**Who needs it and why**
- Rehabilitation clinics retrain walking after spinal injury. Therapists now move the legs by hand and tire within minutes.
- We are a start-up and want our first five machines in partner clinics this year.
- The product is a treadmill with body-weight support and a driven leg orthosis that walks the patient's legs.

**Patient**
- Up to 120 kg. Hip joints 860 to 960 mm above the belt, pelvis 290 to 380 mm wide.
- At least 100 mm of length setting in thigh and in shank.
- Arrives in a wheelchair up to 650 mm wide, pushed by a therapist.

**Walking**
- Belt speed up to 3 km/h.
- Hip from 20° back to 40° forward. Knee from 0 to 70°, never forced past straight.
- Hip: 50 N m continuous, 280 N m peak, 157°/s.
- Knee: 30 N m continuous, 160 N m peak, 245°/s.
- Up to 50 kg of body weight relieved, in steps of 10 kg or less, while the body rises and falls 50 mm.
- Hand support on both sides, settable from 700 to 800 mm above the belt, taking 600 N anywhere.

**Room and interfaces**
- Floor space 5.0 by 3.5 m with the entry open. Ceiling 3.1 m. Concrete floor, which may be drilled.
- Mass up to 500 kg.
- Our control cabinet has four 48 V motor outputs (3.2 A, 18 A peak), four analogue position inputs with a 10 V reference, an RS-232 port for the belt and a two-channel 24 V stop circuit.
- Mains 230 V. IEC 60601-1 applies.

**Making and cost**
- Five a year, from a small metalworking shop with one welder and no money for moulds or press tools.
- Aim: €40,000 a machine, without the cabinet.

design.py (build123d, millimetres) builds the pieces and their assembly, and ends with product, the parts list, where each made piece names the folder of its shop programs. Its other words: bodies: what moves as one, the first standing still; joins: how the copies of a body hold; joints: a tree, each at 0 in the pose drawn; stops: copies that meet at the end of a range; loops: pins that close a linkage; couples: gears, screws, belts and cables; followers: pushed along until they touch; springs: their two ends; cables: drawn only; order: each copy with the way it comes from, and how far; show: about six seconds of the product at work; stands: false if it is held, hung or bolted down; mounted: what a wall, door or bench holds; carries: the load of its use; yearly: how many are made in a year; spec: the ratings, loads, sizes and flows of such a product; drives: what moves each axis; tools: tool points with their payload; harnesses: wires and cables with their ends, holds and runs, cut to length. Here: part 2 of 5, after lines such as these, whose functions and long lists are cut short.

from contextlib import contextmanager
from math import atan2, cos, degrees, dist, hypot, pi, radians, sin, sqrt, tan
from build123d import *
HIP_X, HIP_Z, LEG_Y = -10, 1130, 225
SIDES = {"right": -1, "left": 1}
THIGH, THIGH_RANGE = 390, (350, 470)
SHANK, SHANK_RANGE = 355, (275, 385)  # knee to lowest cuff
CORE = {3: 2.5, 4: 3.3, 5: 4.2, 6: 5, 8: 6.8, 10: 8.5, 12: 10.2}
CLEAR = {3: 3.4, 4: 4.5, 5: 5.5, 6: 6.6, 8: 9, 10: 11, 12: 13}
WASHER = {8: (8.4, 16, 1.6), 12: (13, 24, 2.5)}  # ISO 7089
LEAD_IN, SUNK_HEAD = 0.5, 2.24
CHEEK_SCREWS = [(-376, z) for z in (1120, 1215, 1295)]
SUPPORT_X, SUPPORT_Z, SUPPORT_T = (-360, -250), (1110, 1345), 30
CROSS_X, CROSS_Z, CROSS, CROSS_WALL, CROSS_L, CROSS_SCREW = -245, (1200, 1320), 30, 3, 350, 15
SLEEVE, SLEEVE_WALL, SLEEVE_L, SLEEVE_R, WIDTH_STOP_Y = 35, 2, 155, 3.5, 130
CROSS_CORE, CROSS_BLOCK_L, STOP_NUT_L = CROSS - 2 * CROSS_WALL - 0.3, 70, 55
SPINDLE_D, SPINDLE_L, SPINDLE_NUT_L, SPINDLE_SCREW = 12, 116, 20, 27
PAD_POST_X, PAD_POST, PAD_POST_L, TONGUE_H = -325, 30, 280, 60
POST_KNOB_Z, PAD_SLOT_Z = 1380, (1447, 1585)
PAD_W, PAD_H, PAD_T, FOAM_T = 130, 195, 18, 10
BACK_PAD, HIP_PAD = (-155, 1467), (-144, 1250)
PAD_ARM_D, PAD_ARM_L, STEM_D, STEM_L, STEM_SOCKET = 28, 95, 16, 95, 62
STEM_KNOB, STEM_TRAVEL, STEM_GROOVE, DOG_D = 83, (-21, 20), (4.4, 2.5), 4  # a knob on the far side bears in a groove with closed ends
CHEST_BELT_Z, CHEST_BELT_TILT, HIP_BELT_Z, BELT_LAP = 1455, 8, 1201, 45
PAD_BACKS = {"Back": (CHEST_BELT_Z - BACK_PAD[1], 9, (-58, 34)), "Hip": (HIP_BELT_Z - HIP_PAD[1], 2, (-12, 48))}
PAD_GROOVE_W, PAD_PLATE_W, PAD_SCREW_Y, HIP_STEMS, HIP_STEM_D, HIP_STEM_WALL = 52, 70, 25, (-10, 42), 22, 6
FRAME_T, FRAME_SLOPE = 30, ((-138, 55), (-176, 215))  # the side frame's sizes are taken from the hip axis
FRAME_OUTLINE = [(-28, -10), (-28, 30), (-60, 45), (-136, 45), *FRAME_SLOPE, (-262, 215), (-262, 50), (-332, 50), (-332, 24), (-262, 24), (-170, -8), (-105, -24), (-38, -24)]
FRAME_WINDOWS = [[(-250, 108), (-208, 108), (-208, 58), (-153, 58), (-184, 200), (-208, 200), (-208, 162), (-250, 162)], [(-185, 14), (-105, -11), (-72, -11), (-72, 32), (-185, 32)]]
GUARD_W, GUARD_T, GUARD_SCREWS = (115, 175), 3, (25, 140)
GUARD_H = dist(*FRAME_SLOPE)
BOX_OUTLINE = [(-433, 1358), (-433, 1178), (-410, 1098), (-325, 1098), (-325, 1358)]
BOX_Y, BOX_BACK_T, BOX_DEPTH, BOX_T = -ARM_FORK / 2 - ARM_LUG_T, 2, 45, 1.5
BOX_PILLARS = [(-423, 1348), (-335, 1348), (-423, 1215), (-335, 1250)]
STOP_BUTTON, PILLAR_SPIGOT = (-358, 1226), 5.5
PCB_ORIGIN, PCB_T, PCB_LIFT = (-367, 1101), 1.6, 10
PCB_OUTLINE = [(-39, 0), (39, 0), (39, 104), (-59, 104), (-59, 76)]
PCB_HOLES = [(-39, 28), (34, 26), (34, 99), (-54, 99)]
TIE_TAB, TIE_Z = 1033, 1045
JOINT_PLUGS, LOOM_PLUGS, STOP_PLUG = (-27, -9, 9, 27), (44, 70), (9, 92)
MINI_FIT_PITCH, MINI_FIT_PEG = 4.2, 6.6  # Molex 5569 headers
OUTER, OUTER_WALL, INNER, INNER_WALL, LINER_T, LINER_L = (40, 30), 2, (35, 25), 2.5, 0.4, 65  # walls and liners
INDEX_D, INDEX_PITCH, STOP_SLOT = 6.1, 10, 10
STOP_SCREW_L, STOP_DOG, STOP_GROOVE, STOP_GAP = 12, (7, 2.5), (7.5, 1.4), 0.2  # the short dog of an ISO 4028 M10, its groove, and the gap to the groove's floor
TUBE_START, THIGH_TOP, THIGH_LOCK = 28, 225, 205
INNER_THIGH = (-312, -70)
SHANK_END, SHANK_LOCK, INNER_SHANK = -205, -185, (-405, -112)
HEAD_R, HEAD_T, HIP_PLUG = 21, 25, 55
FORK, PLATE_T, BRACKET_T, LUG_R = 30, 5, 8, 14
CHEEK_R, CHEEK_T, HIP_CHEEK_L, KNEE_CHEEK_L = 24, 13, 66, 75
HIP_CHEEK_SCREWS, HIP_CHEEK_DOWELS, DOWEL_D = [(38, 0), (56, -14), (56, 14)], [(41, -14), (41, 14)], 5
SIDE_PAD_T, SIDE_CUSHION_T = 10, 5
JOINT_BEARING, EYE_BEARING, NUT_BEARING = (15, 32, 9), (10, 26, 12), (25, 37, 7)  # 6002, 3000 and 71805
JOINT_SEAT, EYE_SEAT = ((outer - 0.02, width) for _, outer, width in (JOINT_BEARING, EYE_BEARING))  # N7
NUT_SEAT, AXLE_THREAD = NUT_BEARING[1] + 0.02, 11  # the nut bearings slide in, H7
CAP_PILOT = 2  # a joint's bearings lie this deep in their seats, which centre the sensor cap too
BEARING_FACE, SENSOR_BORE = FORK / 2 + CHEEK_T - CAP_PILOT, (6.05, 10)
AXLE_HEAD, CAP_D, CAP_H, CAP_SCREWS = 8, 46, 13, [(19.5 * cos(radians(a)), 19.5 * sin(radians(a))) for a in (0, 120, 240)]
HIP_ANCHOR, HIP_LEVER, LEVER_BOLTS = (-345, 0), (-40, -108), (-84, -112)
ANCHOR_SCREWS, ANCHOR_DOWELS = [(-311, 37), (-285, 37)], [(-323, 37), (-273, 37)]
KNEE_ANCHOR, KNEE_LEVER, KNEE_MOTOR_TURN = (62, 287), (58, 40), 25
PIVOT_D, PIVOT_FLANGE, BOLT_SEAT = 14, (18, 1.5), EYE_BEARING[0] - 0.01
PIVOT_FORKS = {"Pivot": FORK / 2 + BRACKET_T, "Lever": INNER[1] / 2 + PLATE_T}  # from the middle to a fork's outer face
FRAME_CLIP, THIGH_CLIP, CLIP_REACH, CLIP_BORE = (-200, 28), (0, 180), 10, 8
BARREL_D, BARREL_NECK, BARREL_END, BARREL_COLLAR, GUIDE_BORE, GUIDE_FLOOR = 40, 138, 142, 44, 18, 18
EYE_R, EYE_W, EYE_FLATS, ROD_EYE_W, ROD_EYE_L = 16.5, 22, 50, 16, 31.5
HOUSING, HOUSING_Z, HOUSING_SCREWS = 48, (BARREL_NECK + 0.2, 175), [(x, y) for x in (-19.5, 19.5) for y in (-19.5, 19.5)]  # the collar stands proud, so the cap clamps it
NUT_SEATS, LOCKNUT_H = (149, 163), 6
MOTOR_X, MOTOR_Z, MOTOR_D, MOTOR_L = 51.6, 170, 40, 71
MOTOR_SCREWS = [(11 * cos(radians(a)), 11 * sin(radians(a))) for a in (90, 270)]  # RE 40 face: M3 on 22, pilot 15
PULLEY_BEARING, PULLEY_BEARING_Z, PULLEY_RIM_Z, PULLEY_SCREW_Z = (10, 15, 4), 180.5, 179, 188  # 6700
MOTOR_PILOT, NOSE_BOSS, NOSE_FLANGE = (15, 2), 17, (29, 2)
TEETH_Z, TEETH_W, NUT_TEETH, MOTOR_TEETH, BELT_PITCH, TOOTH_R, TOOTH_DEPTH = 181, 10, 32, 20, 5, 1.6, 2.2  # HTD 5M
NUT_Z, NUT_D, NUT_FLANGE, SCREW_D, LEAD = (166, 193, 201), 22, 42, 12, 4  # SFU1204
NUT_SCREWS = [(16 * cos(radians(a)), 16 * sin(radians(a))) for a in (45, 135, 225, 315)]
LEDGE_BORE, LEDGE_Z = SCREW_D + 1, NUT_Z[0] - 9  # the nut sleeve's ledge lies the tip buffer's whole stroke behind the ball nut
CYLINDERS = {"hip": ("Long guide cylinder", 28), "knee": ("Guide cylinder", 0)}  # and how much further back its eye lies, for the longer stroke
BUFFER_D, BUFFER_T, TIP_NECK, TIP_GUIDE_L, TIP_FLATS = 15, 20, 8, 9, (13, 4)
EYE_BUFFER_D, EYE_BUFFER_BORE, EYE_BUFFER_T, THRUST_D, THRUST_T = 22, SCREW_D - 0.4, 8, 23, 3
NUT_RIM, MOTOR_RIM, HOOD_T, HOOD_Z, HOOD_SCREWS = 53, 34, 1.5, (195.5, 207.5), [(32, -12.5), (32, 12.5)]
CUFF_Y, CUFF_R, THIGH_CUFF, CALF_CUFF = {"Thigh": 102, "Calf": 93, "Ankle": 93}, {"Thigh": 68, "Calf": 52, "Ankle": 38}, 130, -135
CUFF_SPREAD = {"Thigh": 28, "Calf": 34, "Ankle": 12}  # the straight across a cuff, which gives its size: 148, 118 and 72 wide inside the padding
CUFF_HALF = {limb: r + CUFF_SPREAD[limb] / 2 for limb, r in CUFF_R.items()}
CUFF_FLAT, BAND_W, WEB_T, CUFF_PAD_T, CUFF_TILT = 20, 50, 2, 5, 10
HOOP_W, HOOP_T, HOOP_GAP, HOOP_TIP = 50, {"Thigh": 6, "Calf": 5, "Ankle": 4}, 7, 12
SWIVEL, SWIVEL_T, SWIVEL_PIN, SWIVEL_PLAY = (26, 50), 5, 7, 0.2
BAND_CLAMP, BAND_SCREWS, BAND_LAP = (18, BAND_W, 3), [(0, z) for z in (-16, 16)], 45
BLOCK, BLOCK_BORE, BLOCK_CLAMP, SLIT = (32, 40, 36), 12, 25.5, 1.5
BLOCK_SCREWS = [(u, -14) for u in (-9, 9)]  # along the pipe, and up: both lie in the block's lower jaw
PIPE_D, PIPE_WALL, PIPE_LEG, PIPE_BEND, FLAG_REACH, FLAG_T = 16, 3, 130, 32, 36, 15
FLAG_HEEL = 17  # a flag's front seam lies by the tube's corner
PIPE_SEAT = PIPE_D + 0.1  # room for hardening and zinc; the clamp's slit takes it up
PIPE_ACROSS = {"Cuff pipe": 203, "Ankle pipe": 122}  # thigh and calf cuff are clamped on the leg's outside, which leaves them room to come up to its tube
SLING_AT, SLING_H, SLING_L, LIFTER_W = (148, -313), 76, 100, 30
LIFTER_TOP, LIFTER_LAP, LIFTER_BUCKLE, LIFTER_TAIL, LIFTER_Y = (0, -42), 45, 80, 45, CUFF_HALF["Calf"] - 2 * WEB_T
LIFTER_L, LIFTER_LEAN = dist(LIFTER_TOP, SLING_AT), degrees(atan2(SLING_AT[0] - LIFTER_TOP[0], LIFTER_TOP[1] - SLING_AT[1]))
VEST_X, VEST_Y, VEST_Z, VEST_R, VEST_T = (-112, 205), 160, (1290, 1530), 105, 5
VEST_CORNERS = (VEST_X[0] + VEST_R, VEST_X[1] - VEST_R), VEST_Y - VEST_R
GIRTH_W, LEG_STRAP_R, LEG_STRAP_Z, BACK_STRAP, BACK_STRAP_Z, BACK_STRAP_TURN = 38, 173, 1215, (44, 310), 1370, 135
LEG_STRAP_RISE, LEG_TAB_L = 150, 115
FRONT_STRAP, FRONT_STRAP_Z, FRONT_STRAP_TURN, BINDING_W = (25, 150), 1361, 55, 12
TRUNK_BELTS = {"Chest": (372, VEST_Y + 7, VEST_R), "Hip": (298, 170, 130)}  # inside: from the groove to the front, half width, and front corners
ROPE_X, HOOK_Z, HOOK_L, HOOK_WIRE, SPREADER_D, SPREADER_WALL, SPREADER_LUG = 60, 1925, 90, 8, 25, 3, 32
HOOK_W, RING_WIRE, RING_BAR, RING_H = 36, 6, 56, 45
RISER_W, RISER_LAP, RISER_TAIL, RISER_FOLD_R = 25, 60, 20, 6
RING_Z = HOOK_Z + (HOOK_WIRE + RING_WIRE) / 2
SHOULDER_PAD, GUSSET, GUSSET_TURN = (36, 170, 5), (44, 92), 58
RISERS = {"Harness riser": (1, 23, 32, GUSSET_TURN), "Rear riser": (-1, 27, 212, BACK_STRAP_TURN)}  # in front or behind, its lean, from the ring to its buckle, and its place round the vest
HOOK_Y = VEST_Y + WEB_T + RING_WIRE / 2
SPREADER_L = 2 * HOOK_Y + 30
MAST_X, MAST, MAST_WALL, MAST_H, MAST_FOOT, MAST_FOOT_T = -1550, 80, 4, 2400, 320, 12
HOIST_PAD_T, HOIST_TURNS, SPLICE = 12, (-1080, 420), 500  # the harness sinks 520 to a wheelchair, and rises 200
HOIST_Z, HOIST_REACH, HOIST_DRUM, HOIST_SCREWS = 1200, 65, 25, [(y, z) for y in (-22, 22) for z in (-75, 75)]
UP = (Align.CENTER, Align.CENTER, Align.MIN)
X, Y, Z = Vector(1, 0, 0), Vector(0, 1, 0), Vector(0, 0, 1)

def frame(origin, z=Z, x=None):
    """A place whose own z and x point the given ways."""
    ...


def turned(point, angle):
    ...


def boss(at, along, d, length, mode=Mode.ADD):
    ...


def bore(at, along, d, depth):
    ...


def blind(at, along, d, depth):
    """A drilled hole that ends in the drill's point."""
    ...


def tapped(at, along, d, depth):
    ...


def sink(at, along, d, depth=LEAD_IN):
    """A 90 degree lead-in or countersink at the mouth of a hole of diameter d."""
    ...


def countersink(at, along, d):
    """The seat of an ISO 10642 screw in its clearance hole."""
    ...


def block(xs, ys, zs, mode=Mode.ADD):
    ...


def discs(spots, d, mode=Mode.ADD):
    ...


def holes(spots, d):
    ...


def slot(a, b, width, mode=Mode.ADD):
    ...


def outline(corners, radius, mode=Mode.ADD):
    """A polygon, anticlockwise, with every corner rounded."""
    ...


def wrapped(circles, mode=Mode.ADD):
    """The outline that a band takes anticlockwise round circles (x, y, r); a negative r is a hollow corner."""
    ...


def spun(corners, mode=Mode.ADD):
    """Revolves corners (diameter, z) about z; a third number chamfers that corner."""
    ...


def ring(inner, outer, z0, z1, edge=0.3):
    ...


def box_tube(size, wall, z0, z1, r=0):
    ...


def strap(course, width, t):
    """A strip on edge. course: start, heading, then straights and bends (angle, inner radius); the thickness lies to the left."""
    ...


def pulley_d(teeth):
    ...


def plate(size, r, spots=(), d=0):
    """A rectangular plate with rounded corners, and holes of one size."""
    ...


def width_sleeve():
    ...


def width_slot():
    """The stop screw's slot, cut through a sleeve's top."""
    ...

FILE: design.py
def make_upper_sleeve():
    with BuildPart() as p:
        add(width_sleeve())
        width_slot()
    return p.part


def guard_place(along):
    """A point of the side frame's sloping face, with z out of that face and y up the slope."""
    foot, top = (Vector(*c) for c in FRAME_SLOPE)
    up = (top - foot).normalized()
    return Plane(foot + up * along, x_dir=-Z, z_dir=up.cross(Z))


def make_side_frame():
    x, (low, high) = CROSS_X - HIP_X, (z - HIP_Z for z in CROSS_Z)
    with BuildPart() as p:
        with BuildSketch():
            outline(FRAME_OUTLINE, 7)
            for window in FRAME_WINDOWS:
                outline(window, 7, Mode.SUBTRACT)
            with Locations((x, low), (x, high)):
                RectangleRounded(SLEEVE + 0.2, SLEEVE + 0.2, SLEEVE_R + 0.1, mode=Mode.SUBTRACT)
            holes([(-u, v) for u, v in HIP_CHEEK_SCREWS] + ANCHOR_SCREWS, 6)
            holes([(-u, v) for u, v in HIP_CHEEK_DOWELS] + ANCHOR_DOWELS, DOWEL_D)
            holes([(x, low - SPINDLE_SCREW), (x, low + SPINDLE_SCREW)], 6)
        extrude(amount=FRAME_T / 2, both=True)
        for way in (-1, 1):
            tapped((*FRAME_CLIP, way * FRAME_T / 2), Z * -way, 4, 8)
        for along in GUARD_SCREWS:
            face = guard_place(along)
            bore(face.origin, -face.z_dir, 5, 20)
    return p.part


def make_guard_plate():
    """Keeps harness and fingers off the sliding sleeves."""
    with BuildPart() as p:
        with BuildSketch():
            edge = -FRAME_T / 2
            outline([(edge, 2), (edge + GUARD_W[0], 2), (edge + GUARD_W[1], GUARD_H), (edge, GUARD_H)], 5)
            holes([(0, v) for v in GUARD_SCREWS], CLEAR[5])
            slot((105, GUARD_H - 35), (105, GUARD_H - 18), 12, Mode.SUBTRACT)
        extrude(amount=GUARD_T)
    return p.part


def make_spindle_nut():
    side = CROSS_CORE
    with BuildPart() as p:
        with BuildSketch():
            RectangleRounded(side, side, 2)
            holes([(0, 0)], SPINDLE_D)
        extrude(amount=SPINDLE_NUT_L / 2, both=True)
        bore((side / 2, 0, 0), -X, 4, side / 2)
    return p.part


def make_width_spindle():
    with BuildPart() as p:
        spun([(0, -SPINDLE_L), (SPINDLE_D, -SPINDLE_L, 1.2), (SPINDLE_D, -8), (9.4, -8), (9.4, -3), (18, -3), (18, 0), (9.96, 0), (9.96, 22, LEAD_IN), (0, 22)])
        block((4, 6), (-5, 5), (7, 22), Mode.SUBTRACT)
    return p.part


def make_spindle_plate():
    with BuildPart() as p:
        with BuildSketch():
            RectangleRounded(2 * SPINDLE_SCREW + 18, SLEEVE + 5, 8)
            holes([(-SPINDLE_SCREW, 0), (SPINDLE_SCREW, 0)], CLEAR[6])
            holes([(0, 0)], 10)
        extrude(amount=PLATE_T)
    return p.part


def make_pad_post():
    with BuildPart() as p:
        box_tube((PAD_POST, PAD_POST), 2, 0, PAD_POST_L, 2)
        with BuildSketch(Plane.YZ):
            slot(*[(0, z - SUPPORT_Z[1]) for z in PAD_SLOT_Z], CLEAR[8])
            discs([(0, POST_KNOB_Z - SUPPORT_Z[1])], CLEAR[8])
        extrude(amount=PAD_POST, both=True, mode=Mode.SUBTRACT)
    return p.part


def make_post_spacer():
    """Slides in the pad post with the knob's screw, and keeps the tube from being crushed"""
    return spacer(CLEAR[8], 20, PAD_POST - 4.2)


def make_pad_arm():
    with BuildPart() as p:
        spun([(0, 0), (30, 0, LEAD_IN), (30, 25, LEAD_IN), (PAD_ARM_D, 25), (PAD_ARM_D, PAD_ARM_L, 1), (0, PAD_ARM_L)])
        blind((0, 0, PAD_ARM_L), -Z, STEM_D, STEM_SOCKET)
        tapped((0, 0, 0), Z, 8, 18)
        bore((PAD_ARM_D / 2, 0, STEM_KNOB), -X, 6, 8)
    return p.part


def make_pad_stem():
    knob = PAD_POST_X + PAD_POST / 2 + STEM_KNOB - BACK_PAD[0] + PLATE_T
    width, depth = STEM_GROOVE
    play = (width - DOG_D) / 2
    with BuildPart() as p:
        spun([(0, -STEM_L), (STEM_D - 0.06, -STEM_L, 1), (STEM_D - 0.06, -25), (22, -25, 1), (22, 0, LEAD_IN), (0, 0)])
        with BuildSketch(Plane.YZ.offset(STEM_D / 2 - depth)):
            slot((0, knob - STEM_TRAVEL[1] + play), (0, knob - STEM_TRAVEL[0] - play), width)
        extrude(amount=depth, mode=Mode.SUBTRACT)
    return p.part


def make_hip_pad_stem():
    """One of two tubes on which through screws draw the hip pad's plate."""
    with BuildPart() as p:
        Cylinder(HIP_STEM_D / 2, HIP_PAD[0] - PLATE_T - SUPPORT_X[1], align=UP)
        Hole(HIP_STEM_D / 2 - HIP_STEM_WALL)
    return p.part


def pad_screws(pad):
    return [(way * PAD_SCREW_Y, v) for way in (-1, 1) for v in PAD_BACKS[pad][2]]


def pad_plate(pad, stems=()):
    belt, _, (low, high) = PAD_BACKS[pad]
    low = min(low - 10, belt - PAD_GROOVE_W / 2 - 5)
    with BuildPart() as p:
        with BuildSketch():
            with Locations((0, low)):
                RectangleRounded(PAD_PLATE_W, high + 10 - low, 6, align=(Align.CENTER, Align.MIN))
            holes(pad_screws(pad), CLEAR[6])
            for v in stems:
                holes([(0, v)], CLEAR[8])
        extrude(amount=PLATE_T)
    return p.part


def make_back_pad_plate():
    return pad_plate("Back")


def make_hip_pad_plate():
    return pad_plate("Hip", HIP_STEMS)


def pad_board(pad, stems=()):
    belt, depth, _ = PAD_BACKS[pad]
    with BuildPart() as p:
        add(plate((PAD_W, PAD_H, PAD_T), 6, pad_screws(pad), CLEAR[6]))
        block((-PAD_W, PAD_W), (belt - PAD_GROOVE_W / 2, belt + PAD_GROOVE_W / 2), (0, depth), Mode.SUBTRACT)
        for x, y in pad_screws(pad):
            countersink((x, y, PAD_T), -Z, 6)
        for v in stems:
            bore((0, v, 0), Z, 18, PAD_T)
    return p.part


def make_back_pad_board():
    return pad_board("Back")


def make_hip_pad_board():
    return pad_board("Hip", HIP_STEMS)


def make_sleeve_cap():
    spigot = SLEEVE - 2 * SLEEVE_WALL - 1
    with BuildPart() as p:
        spun([(0, -4), (spigot, -4, LEAD_IN), (spigot, 0), (38, 0), (38, 6, 2), (0, 6)])
    return p.part


def make_pad_cushion():
    with BuildPart() as p:
        with BuildSketch():
            RectangleRounded(PAD_W, PAD_H, 6)
        extrude(amount=FOAM_T)
    return p.part


def lap_course(front, half, r, layer):
    """Across the front of the trunk, in the given layer of a belt's overlap."""
    corner = (BELT_LAP, r + layer * WEB_T)
    x, y = turned((corner[1] + WEB_T, 0), -BELT_LAP)
    return [(front - r + x, r - half + y), 90 - BELT_LAP, corner, 2 * (half - r), corner]


def trunk_course(front, half, r, groove):
    """Loop-faced webbing, from the front round the trunk and behind a pad's board; its outer end carries the hook tape."""
    tab, turn, lap = PAD_T + FOAM_T - (groove + WEB_T) / 2, 3, 2 * WEB_T
    back_r = half - PAD_W / 2 - WEB_T - turn - 3
    side = lambda out: [(90, r + out), front - r - back_r - tab - turn - WEB_T, (90, back_r), 3 + out, (-90, turn), tab - WEB_T, (90, WEB_T)]
    return [*lap_course(front, half, r, 0)[:-1], *side(0), PAD_W - 2 * WEB_T, *reversed(side(lap)), *lap_course(front, half, r, 2)[-2:]]


def vest_course(grow):
    """Round the vest from its opening in front; grow: how far the outside lies beyond the vest's."""
    t = WEB_T if grow else VEST_T
    corner, across, along = (90, VEST_R + grow - t), VEST_Y - VEST_R, VEST_X[1] - VEST_X[0] - 2 * VEST_R
    return [(VEST_X[1] + grow, 1), 90, across - 1, corner, along, corner, 2 * across, corner, along, corner, across - 1]


def band_lap_course(limb, layer):
    """Across the front of a limb, in the given layer of a band's overlap."""
    r, spread = CUFF_R[limb] + layer * WEB_T, CUFF_SPREAD[limb]
    x, y = turned((r + WEB_T, 0), -BAND_LAP)
    return [(x + CUFF_FLAT / 2, y - spread / 2), 90 - BAND_LAP, (BAND_LAP, r), spread, (BAND_LAP, r)]


def band_course(limb):
    """Loop-faced webbing round the limb; its outer end rides up over the inner one, and carries the hook tape."""
    r, lap, rise = CUFF_R[limb], radians(BAND_LAP), 2 * WEB_T
    shift, corner = rise / (1 - sin(lap)), (90, r)
    behind = [corner, CUFF_FLAT, corner, CUFF_SPREAD[limb], corner, CUFF_FLAT + shift * cos(lap), (90 - BAND_LAP, r + rise - shift)]
    return [*band_lap_course(limb, 0)[:-1], *behind, *band_lap_course(limb, 2)[2:]]


def clamp_inset(limb):
    """From the band to its clamps: at the calf a foot lifter's tab lies between them."""
    return WEB_T if limb == "Calf" else 0


def cuff_pad_course(limb):
    """Round the back of the limb, and over both band clamps."""
    inset = clamp_inset(limb) + BAND_CLAMP[2]
    corner = (90, CUFF_R[limb] - inset - CUFF_PAD_T)
    return [(CUFF_FLAT / 2, CUFF_HALF[limb] - inset), 180, CUFF_FLAT + inset, corner, CUFF_SPREAD[limb], corner, CUFF_FLAT + inset]


def hoop_size(limb):
    """Inside of a hoop, from the limb's centre: to a tip, and to the back."""
    return CUFF_HALF[limb] + WEB_T + SWIVEL_T + SWIVEL_PLAY, CUFF_R[limb] + WEB_T + CUFF_FLAT / 2 + HOOP_GAP


def hoop_course(limb):
    (half, back), t = hoop_size(limb), HOOP_T[limb]
    bend = max(half - BLOCK[2] / 2, 8 * t)
    leg = HOOP_TIP + back - bend
    return [(HOOP_TIP, half + t), 180, leg, (90, bend), 2 * (half - bend), (90, bend), leg]


def sling_course():
    r = 22
    corner, across, high = (90, r - WEB_T), LIFTER_Y - WEB_T - r, SLING_H - 2 * r
    return [(-0.5, SLING_H / 2), 180, across - 0.5, corner, high, corner, 2 * across, corner, high, corner, across - 0.5]


def vest_face(s, turn, z, layer=0):
    """A place on a corner of the vest, over so many layers of webbing; its z points out, and its y up."""
    xs, y = VEST_CORNERS
    return Pos(xs[turn < 90], s * y, z) * Rot(0, 0, s * turn) * frame((VEST_R + layer * WEB_T, 0, 0), X)


def riser_bar(s, name):
    """Where a riser hangs on its ring: x runs up the webbing, y away from the shoulder, and z along the bar."""
    way, lean, _, _ = RISERS[name]
    return Pos(ROPE_X, s * (HOOK_Y + way * RING_BAR / 4), RING_Z - RING_H) * Rot(0, -way * lean, 0) * frame((0, 0, 0), Y * way, Z)


def riser_fold(s, name):
    """On the shoulder a riser turns, about a slanting line, into the plane of the vest.
    Gives where that begins, the line's direction, the angle, and the length of webbing that it takes."""
    vest = Plane(riser_bar(s, name).inverse() * vest_face(s, RISERS[name][3], VEST_Z[1]))
    under, line, angle = Y * (-RING_WIRE / 2 - WEB_T), Y.cross(vest.z_dir).normalized(), Y.get_angle(vest.z_dir)
    corner, slant = (vest.origin - under).dot(vest.z_dir) / vest.z_dir.X, abs(line.Z)
    return under + X * (corner + RISER_FOLD_R * tan(radians(angle / 2)) / slant), line, angle, radians(angle) * (RISER_FOLD_R + WEB_T / 2) / slant


def riser_twist(s, name, share=1):
    """Carries the webbing through a share of its fold."""
    start, line, angle, length = riser_fold(s, name)
    centre = start - Y * RISER_FOLD_R
    return Pos(centre - line * (line.X * length * share)) * Location((0, 0, 0), tuple(line), angle * share) * Pos(-centre)


def riser_foot(s, name):
    """The place where a riser leaves its fold, and its length from there down to its end on the vest."""
    foot = riser_bar(s, name) * riser_twist(s, name) * Pos(riser_fold(s, name)[0])
    return foot, round((foot.position.Z - VEST_Z[1]) / Plane(foot).x_dir.Z) + RISER_LAP


def riser_course(name, length):
    """Up by a length, over the ring's bar, and back through the slide buckle that sets the riser."""
    r = RING_WIRE / 2
    return [(-length, -r - WEB_T), 0, length, (180, r), WEB_T, (60, r), WEB_T, (-60, r), RISERS[name][2] + RISER_TAIL]


STRAPS = {  # course, width, thickness
    "Chest belt": (trunk_course(*TRUNK_BELTS["Chest"], PAD_BACKS["Back"][1]), BAND_W, WEB_T),
    "Hip belt": (trunk_course(*TRUNK_BELTS["Hip"], PAD_BACKS["Hip"][1]), BAND_W, WEB_T),
    "Harness vest": (vest_course(0), VEST_Z[1] - VEST_Z[0], VEST_T),
    "Harness girth": (vest_course(WEB_T), GIRTH_W, WEB_T),
    "Leg strap": ([(-LEG_STRAP_R - WEB_T, LEG_STRAP_RISE), -90, LEG_STRAP_RISE, (180, LEG_STRAP_R), LEG_STRAP_RISE - LEG_TAB_L - 2], GIRTH_W, WEB_T),
    "Long thigh band": ([*band_course("Thigh"), (-90 - BAND_LAP, 3), 65], BAND_W, WEB_T),
    "Vest binding": ([*vest_course(WEB_T)[:3], (GUSSET_TURN - 10, VEST_R)], BINDING_W, WEB_T),
    "Foot sling": (sling_course(), SLING_L, WEB_T),
    **{f"{limb} band": (band_course(limb), BAND_W, WEB_T) for limb in CUFF_R},
    **{f"{limb} padding": (cuff_pad_course(limb), BAND_W + 10, CUFF_PAD_T) for limb in CUFF_R},
}


def webbing(name):
    with BuildPart() as p:
        strap(*STRAPS[name])
    return p.part


def make_chest_belt():
    return webbing("Chest belt")


def make_hip_belt():
    return webbing("Hip belt")


def make_harness_vest():
    return webbing("Harness vest")


def make_harness_girth():
    return webbing("Harness girth")


def make_vest_binding():
    return webbing("Vest binding")


def make_leg_strap():
    return webbing("Leg strap")


def make_foot_sling():
    return webbing("Foot sling")


def make_thigh_padding():
    return webbing("Thigh padding")


def make_calf_padding():
    return webbing("Calf padding")


def make_ankle_padding():
    return webbing("Ankle padding")


# ---- Junction box
def make_box_back():
    with BuildPart() as p:
        with BuildSketch():
            top, rear, heel, toe, front = BOX_OUTLINE
            outline([top, rear, heel, (heel[0], TIE_TAB), (toe[0], TIE_TAB), front], 2)
            with Locations((PCB_ORIGIN[0], TIE_Z)), GridLocations(JOINT_PLUGS[1] - JOINT_PLUGS[0], 0, len(JOINT_PLUGS) + 1, 1):
                SlotOverall(12, 6, rotation=90, mode=Mode.SUBTRACT)  # bridges for the joint cables' ties
            holes(CHEEK_SCREWS, CLEAR[6])
            holes(BOX_PILLARS, PILLAR_SPIGOT)
            holes([(PCB_ORIGIN[0] + u, PCB_ORIGIN[1] + v) for u, v in PCB_HOLES], 4.2)
        extrude(amount=BOX_BACK_T)
    return p.part


def cover_walls():
    """Each wall of the cover: the ends of its bend, and its notch for plugs as (from, to) along it."""
    corners = [Vector(*c) for c in BOX_OUTLINE]
    inward = [Z.cross(b - a).normalized() for a, b in zip(corners, corners[1:] + corners[:1])]
    inner = [c + (inward[k - 1] + inward[k]) * (2 * BOX_T / (1 + inward[k - 1].dot(inward[k]))) for k, c in enumerate(corners)]
    notches = {
        2: [0, (inner[3] - inner[2]).length],
        3: [PCB_ORIGIN[1] + v - inner[3].Y for v in (LOOM_PLUGS[0] - 12, LOOM_PLUGS[1] + 16)],
    }
    return [(a, b, notches.get(k)) for k, (a, b) in enumerate(zip(inner, inner[1:] + inner[:1]))]


NOTCH_DEPTH, BOX_RELIEF = 26, 0.5


def make_box_cover():
    """Its face lies on z = 0, and its walls hang down from it."""
    wall_h = BOX_DEPTH - BOX_T - 0.3
    with BuildPart() as p:
        with BuildSketch():
            Polygon(*[a for a, _, _ in cover_walls()], align=None)
            holes(BOX_PILLARS, CLEAR[4])
            holes([STOP_BUTTON], 16.2)
        extrude(amount=BOX_T)
        for a, b, notch in cover_walls():
            along = (b - a).normalized()
            with BuildPart(mode=Mode.PRIVATE) as wall:
                strap([(0, 0), 0, (-90, BOX_T), wall_h], (b - a).length - 2 * BOX_RELIEF, BOX_T)
                if notch:
                    rim = -BOX_T - wall_h
                    block((0, 3 * BOX_T), (rim, rim + NOTCH_DEPTH), [(b - a).length / 2 - s for s in notch], Mode.SUBTRACT)
            add(frame((a + b) / 2, -along, along.cross(Z)) * wall.part)
    return p.part


def make_junction_board():
    pegs = [(u + way * MINI_FIT_PITCH, MINI_FIT_PEG) for u in JOINT_PLUGS for way in (-1, 1)]
    pegs += [(PCB_OUTLINE[1][0] - MINI_FIT_PEG, v + way * gaps * MINI_FIT_PITCH / 2) for v, gaps in zip(LOOM_PLUGS, (3, 5)) for way in (-1, 1)]
    with BuildPart() as p:
        with BuildSketch():
            Polygon(*PCB_OUTLINE, align=None)
            holes(PCB_HOLES, 3.2)
            holes(pegs, 3)
        extrude(amount=PCB_T)
    return p.part


# ---- Joints
def joint_seat():
    """Bearing seat with its shoulder, and the tapped holes for the sensor cap."""
    outer, width = JOINT_SEAT
    bore((0, 0, CHEEK_T), -Z, outer, width + CAP_PILOT)
    bore((0, 0, 0), Z, round(outer) - 3, CHEEK_T)
    sink((0, 0, CHEEK_T), -Z, outer)
    for x, y in CAP_SCREWS:
        bore((x, y, 0), Z, 3, CHEEK_T)


def hip_cheek_outline(grow=0):
    front, rear, half = -CHEEK_R - 2 - grow, HIP_CHEEK_L + grow, CHEEK_R + grow
    outline([(front, -half), (rear, -half), (rear, half), (front, half)], 6 + grow)


def make_hip_cheek():
    with BuildPart() as p:
        with BuildSketch():
            hip_cheek_outline()
            holes(HIP_CHEEK_SCREWS, CLEAR[6])
            holes(HIP_CHEEK_DOWELS, DOWEL_D)
        extrude(amount=CHEEK_T)
        joint_seat()
    return p.part


def make_side_pad():
    """Lies on the inner hip cheek, and stands proud of the axle's nut and the screws' heads."""
    with BuildPart() as p:
        with BuildSketch():
            hip_cheek_outline(3)
            holes([(0, 0)], WASHER[12][1] + 4)
            holes(HIP_CHEEK_SCREWS, 12)
        extrude(amount=SIDE_PAD_T)
    return p.part


def make_side_cushion():
    with BuildPart() as p:
        with BuildSketch():
            hip_cheek_outline(3)
        extrude(amount=SIDE_CUSHION_T)
    return p.part


def make_knee_cheek():
    with BuildPart() as p:
        with BuildSketch():
            wrapped([(0, 0, CHEEK_R), (34, -23, -8), (KNEE_CHEEK_L - 5, -10, 5), (KNEE_CHEEK_L - 5, 10, 5), (34, 23, -8)])
        extrude(amount=PLATE_T)
        Cylinder(CHEEK_R, CHEEK_T, align=UP)
        joint_seat()
    return p.part


def axle_bore():
    bore((0, 0, -HEAD_T), Z, JOINT_BEARING[0], 2 * HEAD_T)
    for way in (-1, 1):
        sink((0, 0, way * HEAD_T / 2), Z * -way, JOINT_BEARING[0])


def make_hip_head():
    neck, plug = INNER_THIGH[1], [(size - 2 * INNER_WALL - 0.2) / 2 for size in INNER]
    with BuildPart() as p:
        with BuildSketch():
            end = neck - HIP_PLUG + 2
            wrapped([(0, 0, HEAD_R), (-plug[0] - 20, neck + 6, -20), (2 - plug[0], end, 2), (plug[0] - 2, end, 2), (plug[0] + 20, neck + 6, -20)])
            holes([(0, v) for v in LEVER_BOLTS], 6.2)
        extrude(amount=HEAD_T / 2, both=True)
        for way in (-1, 1):
            block((-HEAD_R, HEAD_R), (neck, neck - HIP_PLUG), (way * plug[1], way * HEAD_T), Mode.SUBTRACT)
        axle_bore()
    return p.part


def make_knee_head():
    """Its foot closes the top of the outer shank tube."""
    half = OUTER[0] / 2
    with BuildPart() as p:
        with BuildSketch():
            Circle(half)
            Rectangle(OUTER[0], TUBE_START, align=(Align.CENTER, Align.MAX))
        extrude(amount=HEAD_T / 2, both=True)
        block((-half, half), (-TUBE_START, 3 - TUBE_START), (-OUTER[1] / 2, OUTER[1] / 2))
        axle_bore()
    return p.part


def make_joint_axle():
    d, half, top = JOINT_BEARING[0], BEARING_FACE, BEARING_FACE + CAP_PILOT + AXLE_HEAD
    with BuildPart() as p:
        spun([(0, -half - AXLE_THREAD), (12, -half - AXLE_THREAD, 1), (12, -half), (9.4, -half), (9.4, 3 - half), (d, 3 - half, LEAD_IN), (d, half), (20, half), (20, top, LEAD_IN), (0, top)])
        blind((0, 0, top), -Z, *SENSOR_BORE)
        bore((10, 0, top - AXLE_HEAD / 2), -X, 3, 9)
        for way in (-1, 1):
            block((-10, 10), (way * 8.5, way * 11), (half, top), Mode.SUBTRACT)
    return p.part


def spacer(inner, outer, length):
    with BuildPart() as p:
        ring(inner + 0.1, outer, 0, length, 0.2)
    return p.part


def make_joint_spacer():
    return spacer(JOINT_BEARING[0], 20, BEARING_FACE - JOINT_BEARING[2] - HEAD_T / 2)


def make_sensor_cap():
    """Its pilot and the potentiometer's thread are turned in one set-up."""
    pilot, reach = JOINT_SEAT[0] - 0.02, 0.2 - CAP_PILOT
    with BuildPart() as p:
        spun([(29, reach), (pilot, reach, 0.3), (pilot, 0), (CAP_D, 0), (CAP_D, CAP_H, LEAD_IN), (10, CAP_H), (10, AXLE_HEAD + 1), (29, AXLE_HEAD + 1)])
        for x, y in CAP_SCREWS:
            bore((x, y, 0), Z, CLEAR[3], CAP_H)
        bore((-CAP_D / 2, 0, AXLE_HEAD / 2), X, 4, 10)  # the key reaches the axle's set screw here
    return p.part


# ---- Leg tubes and their brackets
def index_holes(lock, travel):
    return [lock + v for v in range(travel[0], travel[1] + 1, INDEX_PITCH)]


THIGH_TRAVEL = tuple(v - THIGH for v in THIGH_RANGE)
SHANK_TRAVEL = tuple(v - SHANK for v in SHANK_RANGE)


def inner_tube(ends, row):
    """The row of index holes in one side, the stop screw's groove in the other; its floor keeps the tube closed against the cuffs' twist."""
    width, depth = STOP_GROOVE
    play = (width - STOP_DOG[0]) / 2
    with BuildPart() as p:
        box_tube(INNER, INNER_WALL, *ends)
        with BuildSketch(Plane.XZ):
            discs([(0, v) for v in row], INDEX_D)
        extrude(amount=-INNER[1], mode=Mode.SUBTRACT)
        with BuildSketch(Plane.XZ.offset(INNER[1] / 2)):
            slot((0, row[0] + play), (0, row[-1] - play), width)
        extrude(amount=-depth, mode=Mode.SUBTRACT)
    return p.part


def make_inner_thigh_tube():
    with BuildPart() as p:
        add(inner_tube(INNER_THIGH, index_holes(THIGH_LOCK - THIGH, (-THIGH_TRAVEL[1], -THIGH_TRAVEL[0]))))
        for v in LEVER_BOLTS:
            bore((0, -INNER[1] / 2, v), Y, 6.2, INNER[1])
    return p.part


def make_inner_shank_tube():
    return inner_tube(INNER_SHANK, index_holes(SHANK_LOCK, SHANK_TRAVEL))


def outer_tube(ends, lock):
    with BuildPart() as p:
        box_tube(OUTER, OUTER_WALL, *ends)
        bore((0, -OUTER[1] / 2, lock), Y, CLEAR[STOP_SLOT], OUTER[1])
    return p.part


def make_outer_thigh_tube():
    return outer_tube((TUBE_START, THIGH_TOP), THIGH_LOCK)


def make_outer_shank_tube():
    return outer_tube((SHANK_END, -TUBE_START), SHANK_LOCK)


def make_drive_anchor():
    with BuildPart() as p:
        with BuildSketch():
            wrapped([(*HIP_ANCHOR, LUG_R), (*ANCHOR_DOWELS[1], 9), (*ANCHOR_DOWELS[0], 9)])
            holes([HIP_ANCHOR], PIVOT_D)
            holes(ANCHOR_SCREWS, CLEAR[6])
            holes(ANCHOR_DOWELS, DOWEL_D)
        extrude(amount=BRACKET_T)
    return p.part


def make_hip_lever():
    with BuildPart() as p:
        with BuildSketch():
            wrapped([(*HIP_LEVER, LUG_R), (0, LEVER_BOLTS[1], 10), (0, LEVER_BOLTS[0], 10)])
            holes([HIP_LEVER], PIVOT_D)
            holes([(0, v) for v in LEVER_BOLTS], 6.2)
        extrude(amount=PLATE_T)
    return p.part


def make_thigh_bracket():
    with BuildPart() as p:
        with BuildSketch():
            wrapped([(*KNEE_ANCHOR, LUG_R), (5, THIGH_TOP + 3, -8), (-9, THIGH_TOP - 10, 5), (-9, 170, 5), (14, 170, 5), (71, 228, -28)])
            holes([KNEE_ANCHOR], PIVOT_D)
            holes([(0, THIGH_LOCK)], STOP_SLOT)
            holes([THIGH_CLIP], 4)
        extrude(amount=BRACKET_T)
    return p.part


def make_shank_bracket():
    with BuildPart() as p:
        with BuildSketch():
            wrapped([(*KNEE_LEVER, LUG_R), (0, 0, -CHEEK_R - 3), (8, -36, 4), (8, -108, 4), (22, -108, 4)])
            holes([KNEE_LEVER], PIVOT_D)
        extrude(amount=BRACKET_T)
    return p.part


def make_lock_pad():
    with BuildPart() as p:
        with BuildSketch():
            RectangleRounded(30, 30, 5)
            holes([(0, 0)], STOP_SLOT)
        extrude(amount=BRACKET_T)
    return p.part


def make_cuff_flag():
    end = FLAG_REACH + BLOCK[2] / 2
    with BuildPart() as p:
        with BuildSketch():
            outline([(-FLAG_HEEL, -23), (end, -23), (end, 23), (-FLAG_HEEL, 23)], 5)
            holes([(FLAG_REACH + u, v) for u, v in BLOCK_SCREWS], CLEAR[6])
        extrude(amount=FLAG_T)
    return p.part


def pivot_bolt(fork):
    """A fitted bolt, 10 h6, with two flats on its head; the thread's relief lies under the washer."""
    grip = 2 * (PIVOT_FORKS[fork] + PIVOT_FLANGE[1]) + WASHER[8][2]
    with BuildPart() as p:
        spun([(0, 4), (16, 4, LEAD_IN), (16, 0), (BOLT_SEAT, 0), (BOLT_SEAT, 2.5 - grip, 0.3), (6.2, 2.5 - grip), (6.2, -grip), (8, -grip), (8, -grip - 11, 1), (0, -grip - 11)])
        for way in (-1, 1):
            block((-9, 9), (way * 6.5, way * 9), (0, 4), Mode.SUBTRACT)
    return p.part


def make_pivot_bolt():
    return pivot_bolt("Pivot")


def make_lever_bolt():
    return pivot_bolt("Lever")


def pivot_spacer(fork):
    """A flanged bush. It is pushed in through the fork's plate, up to the end bearing, once the drive stands in the fork."""
    hole, seat, end, (flange, t) = EYE_BEARING[0] + 0.02, PIVOT_D - 0.02, EYE_BEARING[2] / 2 - PIVOT_FORKS[fork], PIVOT_FLANGE
    with BuildPart() as p:
        spun([(hole, end, 0.3), (seat, end, 0.3), (seat, 0), (flange, 0), (flange, t, 0.3), (hole, t, 0.3)])
    return p.part


def make_pivot_spacer():
    return pivot_spacer("Pivot")


def make_lever_spacer():
    return pivot_spacer("Lever")


# ---- Ball screw drive
def eye_seat(width):
    """The seat of an end bearing, along y, with its shoulder."""
    outer, wide = EYE_SEAT
    bore((0, width / 2, 0), -Y, outer, (width + wide) / 2)
    bore((0, width / 2, 0), -Y, round(outer) - 3, width)
    sink((0, width / 2, 0), -Y, outer)


def guide_cylinder_blank(joint):
    neck, end = (z + CYLINDERS[joint][1] for z in (BARREL_NECK, BARREL_END))
    with BuildPart() as p:
        spun([(0, -EYE_R - 0.5), (BARREL_D, -EYE_R - 0.5), (BARREL_D, neck), (BARREL_COLLAR - 0.05, neck), (BARREL_COLLAR - 0.05, end, LEAD_IN), (0, end)])
        bore((0, 0, end), -Z, GUIDE_BORE, end - GUIDE_FLOOR)
        sink((0, 0, end), -Z, GUIDE_BORE, 1)
    return p.part


def guide_cylinder(joint):
    with BuildPart() as p:
        add(guide_cylinder_blank(joint))
        with BuildSketch(Plane.XZ):
            Rectangle(2 * BARREL_D, 2 * BARREL_D)
            wrapped([(0, 0, EYE_R), (0, BARREL_D, BARREL_D / 2 + 4)], Mode.SUBTRACT)
        extrude(amount=BARREL_D, both=True, mode=Mode.SUBTRACT)
        for way in (-1, 1):
            block((-BARREL_D, BARREL_D), (way * EYE_W / 2, way * BARREL_D), (-BARREL_D, EYE_FLATS), Mode.SUBTRACT)
        eye_seat(EYE_W)
    return p.part


def make_guide_cylinder():
    return guide_cylinder("knee")


def make_long_guide_cylinder():
    return guide_cylinder("hip")


def make_housing_cap():
    """Clamps the guide cylinder's collar into the nut housing."""
    with BuildPart() as p:
        with BuildSketch():
            RectangleRounded(HOUSING, HOUSING, 4.5)
            holes([(0, 0)], BARREL_D + 0.4)
            holes(HOUSING_SCREWS, CLEAR[4])
        extrude(amount=4)
    return p.part

def make_nut_housing():
    """One bore takes both bearings and their spacers; the guide cylinder clamps that stack on the shoulder."""
    rear, front = HOUSING_Z
    with BuildPart() as p:
        with BuildSketch(Plane.XY.offset(rear)):
            RectangleRounded(HOUSING, HOUSING, 4.5)
        extrude(amount=MOTOR_Z - rear)
        with BuildSketch(Plane.XY.offset(MOTOR_Z)):
            c = HOUSING / 2 - 4.5
            wrapped([(-c, -c, 4.5), (c, -c, 4.5), (MOTOR_X, 0, MOTOR_D / 2), (c, c, 4.5), (-c, c, 4.5)])
            for (x, y), d in [((0, 0), NOSE_BOSS + 0.1)] + [(spot, 3.2) for spot in MOTOR_SCREWS]:  # slotted to tension the belt
                slot((MOTOR_X + x - 0.8, y), (MOTOR_X + x + 0.8, y), d, Mode.SUBTRACT)
        extrude(amount=front - MOTOR_Z)
        bore((0, 0, rear), Z, NUT_BEARING[1] - 3, front - rear)
        bore((0, 0, rear), Z, BARREL_COLLAR, BARREL_END - BARREL_NECK + LEAD_IN)
        bore((0, 0, rear), Z, NUT_SEAT, NUT_SEATS[1] + NUT_BEARING[2] - rear)
        sink((0, 0, rear + BARREL_END - BARREL_NECK + LEAD_IN), Z, NUT_SEAT)
        sink((0, 0, rear), Z, BARREL_COLLAR)
        for x, y in HOUSING_SCREWS:
            tapped((x, y, rear), Z, 4, 10)
        for x, y in HOOD_SCREWS:
            bore((x, y, MOTOR_Z), Z, 3, front - MOTOR_Z)
    return p.part


def make_bearing_spacer():
    _, outer, width = NUT_BEARING
    return spacer(outer - 3.6, outer - 0.1, width)


def make_belt_hood():
    """Keeps fingers out of belt and nut"""
    base, (deck, top) = HOUSING_Z[1], HOOD_Z
    with BuildPart() as p:
        for inset, mode in ((0, Mode.ADD), (HOOD_T, Mode.SUBTRACT)):
            room = 1 + HOOD_T - inset
            with BuildSketch(Plane.XY.offset(base)):
                wrapped([(0, 0, NUT_RIM / 2 + room), (MOTOR_X + 0.8, 0, MOTOR_RIM / 2 + room)])
            extrude(amount=deck - inset - base, mode=mode)
            boss((0, 0, base), Z, NUT_FLANGE + 2 * room, top - inset - base, mode)
        for x, y in HOOD_SCREWS:
            boss((x, y, base), Z, 7, deck - base)
            bore((x, y, base), Z, CLEAR[3], deck - base)
        bore((0, 0, top), -Z, THRUST_D + 3, HOOD_T)
    return p.part


def make_nut_sleeve():
    """The tip buffer's washer lands on the ledge in its bore, so the ball nut stays on the track however far the buffer gives."""
    seat, shoulder, flange = NUT_BEARING[0], NUT_SEATS[1] + NUT_BEARING[2], HOUSING_Z[1] + 1
    with BuildPart() as p:
        spun([(GUIDE_BORE + 1, BARREL_END + 1, LEAD_IN), (24, BARREL_END + 1, 0.8), (24, NUT_SEATS[0]), (22.5, NUT_SEATS[0]), (22.5, NUT_SEATS[0] + 2), (seat, NUT_SEATS[0] + 2, LEAD_IN), (seat, shoulder),
              (28.5, shoulder), (28.5, flange), (40, flange, 0.3), (40, TEETH_Z, 0.3), (NUT_D + 0.04, TEETH_Z, LEAD_IN), (NUT_D + 0.04, NUT_Z[0] - 0.5),
              (LEDGE_BORE, NUT_Z[0] - 0.5), (LEDGE_BORE, LEDGE_Z), (GUIDE_BORE + 1, LEDGE_Z)])
        for x, y in NUT_SCREWS:
            bore((x, y, flange), Z, 4, TEETH_Z - flange)
    return p.part


def make_sleeve_locknut():
    """M24 x 1, slotted for a peg key; it preloads the bearing pair."""
    with BuildPart() as p:
        spun([(24, 0), (28.5, 0), (28.5, 0.8), (32, 0.8), (32, LOCKNUT_H, 0.3), (24, LOCKNUT_H)])
        block((-17, 17), (-3, 3), (LOCKNUT_H - 2, LOCKNUT_H), Mode.SUBTRACT)
    return p.part


def tooth_gaps(teeth):
    with BuildSketch(Plane.XY.offset(TEETH_Z)) as gaps:
        with PolarLocations(pulley_d(teeth) / 2 - TOOTH_DEPTH + TOOTH_R + 1, teeth):
            SlotCenterToCenter(2, 2 * TOOTH_R)
    extrude(gaps.sketch, TEETH_W, mode=Mode.SUBTRACT)


def nut_pulley_blank():
    with BuildPart() as p:
        boss((0, 0, TEETH_Z), Z, pulley_d(NUT_TEETH), TEETH_W)
        boss((0, 0, TEETH_Z + TEETH_W), Z, NUT_RIM, NUT_Z[1] - TEETH_Z - TEETH_W)
        bore((0, 0, TEETH_Z), Z, NUT_D + 0.03, 20)
    return p.part


def make_motor_nose():
    """Sits on the motor's pilot, and slides with it as the belt is tensioned. The pulley's bearing runs on its neck and takes
    the belt's pull: of 66 N, 15 are left for the motor's own bearing."""
    (pilot, high), (flange, t), (seat, _, width), face = MOTOR_PILOT, NOSE_FLANGE, PULLEY_BEARING, HOUSING_Z[1]
    foot, floor, top = MOTOR_Z + 0.2, MOTOR_Z + high + 1, PULLEY_BEARING_Z + width
    with BuildPart() as p:
        spun([(pilot + 0.01, foot, 0.2), (NOSE_BOSS, foot, 0.2), (NOSE_BOSS, face), (flange, face), (flange, face + t, 0.3), (seat + 1.4, face + t), (seat + 1.4, PULLEY_BEARING_Z),
              (seat - 0.01, PULLEY_BEARING_Z), (seat - 0.01, top, 0.3), (7, top), (7, floor), (pilot + 0.01, floor)])
        for x, y in MOTOR_SCREWS:
            bore((x, y, face), Z, 3.2, t)
    return p.part


def motor_pulley_blank():
    _, outer, width = PULLEY_BEARING
    seat, shoulder, top, tips = outer - 0.01, PULLEY_BEARING_Z + width, TEETH_Z + TEETH_W, pulley_d(MOTOR_TEETH)  # M7
    with BuildPart() as p:
        spun([(seat, PULLEY_RIM_Z, LEAD_IN), (MOTOR_RIM, PULLEY_RIM_Z), (MOTOR_RIM, TEETH_Z), (tips, TEETH_Z), (tips, top), (6, top), (6, shoulder + 0.5), (outer - 1.6, shoulder + 0.5), (outer - 1.6, shoulder), (seat, shoulder)])
    return p.part


def make_nut_pulley():
    with BuildPart() as p:
        add(nut_pulley_blank())
        tooth_gaps(NUT_TEETH)
        for x, y in NUT_SCREWS:
            bore((x, y, TEETH_Z), Z, CLEAR[4], 20)
    return p.part


def make_motor_pulley():
    with BuildPart() as p:
        add(motor_pulley_blank())
        tooth_gaps(MOTOR_TEETH)
        bore((0, 0, PULLEY_SCREW_Z), X, 3, 20)
        for x, y in MOTOR_SCREWS:  # the key passes here to tension the belt
            bore((x, y, HOUSING_Z[1]), Z, 2.6, 20)
    return p.part


def make_rod_eye():
    with BuildPart() as p:
        with BuildSketch(Plane.XZ):
            wrapped([(0, 0, EYE_R), (-8, 1 - ROD_EYE_L, 1), (8, 1 - ROD_EYE_L, 1)])
        extrude(amount=ROD_EYE_W / 2, both=True)
        eye_seat(ROD_EYE_W)
        bore((0, 0, -ROD_EYE_L), Z, CORE[8], ROD_EYE_L)
        bore((0, 0, -ROD_EYE_L), Z, 8, 14)
    return p.part


def make_tip_guide():
    """A round nut, drawn tight on the shoulder of the screw's turned end. It backs the tip buffer, and its rim runs in the cylinder."""
    rim, (across, depth) = GUIDE_BORE - 0.2, TIP_FLATS
    with BuildPart() as p:
        spun([(6, 0), (rim, 0, LEAD_IN), (rim, TIP_GUIDE_L, LEAD_IN), (6, TIP_GUIDE_L)])
        for way in (-1, 1):
            block((-rim, rim), (way * across / 2, way * rim), (TIP_GUIDE_L - depth, TIP_GUIDE_L), Mode.SUBTRACT)
    return p.part


def make_tip_buffer():
    """Polyurethane, 92 Shore A. It ends the outward stroke, behind a steel washer on which the nut sleeve slips. It stops a drive
    at full speed and current (12 J) in 7 mm with 3 kN; the nut sleeve's bore has room for its bulge over 9."""
    with BuildPart() as p:
        Cylinder(BUFFER_D / 2, BUFFER_T, align=UP)
        Hole(TIP_NECK / 2)
    return p.part


def make_eye_buffer():
    """Polyurethane, 92 Shore A. It ends the inward stroke: it stops the same 12 J in 3 mm, and peak thrust leaves the knee within 2 degrees of straight."""
    with BuildPart() as p:
        Cylinder(EYE_BUFFER_D / 2, EYE_BUFFER_T, align=UP)
        Hole(EYE_BUFFER_BORE / 2)
    return p.part


def make_thrust_ring():
    """One backs the eye buffer; on the other the turning ball nut slips."""
    return spacer(SCREW_D + 0.1, THRUST_D, THRUST_T)


# ---- Cuffs and foot lifters
def make_clamp_block():
    """Its seat is the face x = 0; the pipe runs along z. Only the lower jaw is screwed down, and the lever draws the upper one shut:
    3 to 4 kN hold the pipe against 19 to 27 N m, and against 2.4 to 3.4 kN along it."""
    depth, height, width = BLOCK
    with BuildPart() as p:
        with BuildSketch():
            RectangleRounded(depth, height, 2, align=(Align.MIN, Align.CENTER))
            holes([(BLOCK_BORE, 0)], PIPE_SEAT)
        extrude(amount=width / 2, both=True)
        sink((BLOCK_BORE, 0, width / 2), -Z, PIPE_SEAT)
        sink((BLOCK_BORE, 0, -width / 2), Z, PIPE_SEAT)
        block((BLOCK_BORE, depth), (-SLIT / 2, SLIT / 2), (-width, width), Mode.SUBTRACT)
        bore((BLOCK_CLAMP, 0, 0), Y, CLEAR[6], height)
        bore((BLOCK_CLAMP, 0, 0), -Y, 6, height)
        for z, y in BLOCK_SCREWS:
            tapped((0, y, z), X, 6, 14)
    return p.part


def pipe(across):
    with BuildPart() as p:
        with BuildLine():
            FilletPolyline((PIPE_LEG, 0), (0, 0), (0, across), radius=PIPE_BEND)
        with BuildSketch(Plane.YZ.offset(PIPE_LEG)):
            Circle(PIPE_D / 2)
            Circle(PIPE_D / 2 - PIPE_WALL, mode=Mode.SUBTRACT)
        sweep()
    return p.part


def make_cuff_pipe():
    return pipe(PIPE_ACROSS["Cuff pipe"])


def make_ankle_pipe():
    return pipe(PIPE_ACROSS["Ankle pipe"])


def hoop(limb):
    half, back = hoop_size(limb)
    with BuildPart() as p:
        strap(hoop_course(limb), HOOP_W, HOOP_T[limb])
        bore((0, -2 * half, 0), Y, SWIVEL_PIN + 0.2, 4 * half)
        for y, z in BLOCK_SCREWS:
            bore((-back, y, z), -X, CLEAR[6], HOOP_T[limb])
    return p.part


def make_thigh_hoop():
    return hoop("Thigh")


def make_calf_hoop():
    return hoop("Calf")


def make_ankle_hoop():
    return hoop("Ankle")


def cuff_band(name):
    with BuildPart() as p:
        strap(*STRAPS[name])
        for x, z in BAND_SCREWS:
            bore((x, -LEG_Y, z), Y, CLEAR[4], 2 * LEG_Y)
    return p.part


def make_thigh_band():
    return cuff_band("Thigh band")


def make_long_thigh_band():
    return cuff_band("Long thigh band")


def make_calf_band():
    return cuff_band("Calf band")


def make_ankle_band():
    return cuff_band("Ankle band")


def make_swivel_plate():
    with BuildPart() as p:
        add(plate((*SWIVEL, SWIVEL_T), 6, BAND_SCREWS, CLEAR[4]))
        bore((0, 0, 0), Z, 5, SWIVEL_T)
        for x, y in BAND_SCREWS:
            countersink((x, y, SWIVEL_T), -Z, 4)
    return p.part


def make_band_clamp():
    """Two screws squeeze the band between this and a swivel plate."""
    return plate(BAND_CLAMP, 4, BAND_SCREWS, 4)


def make_lifter_tab():
    """Hangs from a band clamp of the calf cuff; the elastic is sewn to it."""
    with BuildPart() as p:
        with BuildSketch():
            slot(BAND_SCREWS[1], LIFTER_TOP, BAND_CLAMP[0])
            slot(LIFTER_TOP, tuple(Vector(LIFTER_TOP) + Vector(turned((0, -LIFTER_LAP), LIFTER_LEAN)))[:2], LIFTER_W)
            holes(BAND_SCREWS, CLEAR[4])
        extrude(amount=WEB_T)
    return p.part


def lifter_webbing(start, end):
    """Between two distances up the foot lifter from the sling's middle."""
    with BuildPart() as p:
        with BuildSketch():
            with Locations((0, start)):
                RectangleRounded(LIFTER_W, end - start, 4, align=(Align.CENTER, Align.MIN))
        extrude(amount=WEB_T)
    return p.part


def make_lifter_strap():
    """From the foot sling to the buckle in which the elastic is drawn tight."""
    return lifter_webbing(-20, LIFTER_BUCKLE + 15)


# ---- Weight relief
def riser(name):
    """A right riser, of polyester webbing of 15 kN."""
    s = SIDES["right"]
    start, line, _, _ = riser_fold(s, name)
    crease = Plane(start, z_dir=Y.cross(line) * line.Z)
    with BuildPart() as ply:
        block((start.X - riser_foot(s, name)[1], -RISER_TAIL), (start.Y, start.Y + WEB_T), (-RISER_W / 2, RISER_W / 2))
    upper, lower = (ply.part.split(crease, keep) for keep in (Keep.TOP, Keep.BOTTOM))
    section = upper.faces().filter_by(crease)[0]
    with BuildPart() as p:
        strap(riser_course(name, RISER_TAIL), RISER_W, WEB_T)
        add(upper)
        loft([riser_twist(s, name, k / 8) * section for k in range(9)])
        add(riser_twist(s, name) * lower)
    return p.part


def make_harness_riser():
    return riser("Harness riser")


def make_rear_riser():
    return riser("Rear riser")


def make_left_harness_riser():
    return mirror(make_harness_riser(), Plane.XY)


def make_left_rear_riser():
    return mirror(make_rear_riser(), Plane.XY)


def make_shoulder_pad():
    return plate(SHOULDER_PAD, 10)


def make_vest_gusset():
    width, height = GUSSET
    with BuildPart() as p:
        with BuildSketch():
            outline([(-width / 2, -height), (width / 2, -height), (width / 2, -height / 2), (5, 0), (-5, 0), (-width / 2, -height / 2)], 4)
        extrude(amount=WEB_T)
    return p.part


def patch(width, length):
    return plate((width, length, WEB_T), 4)


def make_harness_tail():
    return patch(25, 200)


def make_back_strap():
    return patch(*BACK_STRAP)


def make_front_strap():
    return patch(*FRONT_STRAP)


def make_leg_strap_tab():
    return patch(GIRTH_W, LEG_TAB_L)


def make_belt_tab():
    """Covers the hip belt where a side frame rubs on it."""
    return patch(BACK_STRAP[0], BAND_W)


def make_spreader_bar():
    with BuildPart() as p:
        Cylinder(SPREADER_D / 2, SPREADER_L)
        Hole(SPREADER_D / 2 - SPREADER_WALL)
    return p.part


def make_spreader_lug():
    with BuildPart() as p:
        with BuildSketch():
            wrapped([(0, 0, SPREADER_D / 2 + 8), (SPREADER_LUG, 0, 14)])
            holes([(0, 0)], SPREADER_D + 0.2)
            holes([(SPREADER_LUG, 0)], HOOK_WIRE + 2)
        extrude(amount=PLATE_T)
    return p.part


def make_mast_foot():
    with BuildPart() as p:
        with BuildSketch():
            RectangleRounded(MAST_FOOT, MAST_FOOT, 20)
            with GridLocations(MAST_FOOT - 60, MAST_FOOT - 60, 2, 2):
                Circle(7, mode=Mode.SUBTRACT)  # for M12 floor anchors
        extrude(amount=MAST_FOOT_T)
    return p.part


def make_mast():
    with BuildPart() as p:
        box_tube((MAST, MAST), MAST_WALL, MAST_FOOT_T, MAST_H, 8)
    return p.part


def make_hoist_pad():
    with BuildPart() as p:
        with BuildSketch():
            RectangleRounded(64, 180, 5)
            holes(HOIST_SCREWS, 8)
        extrude(amount=HOIST_PAD_T)
    return p.part
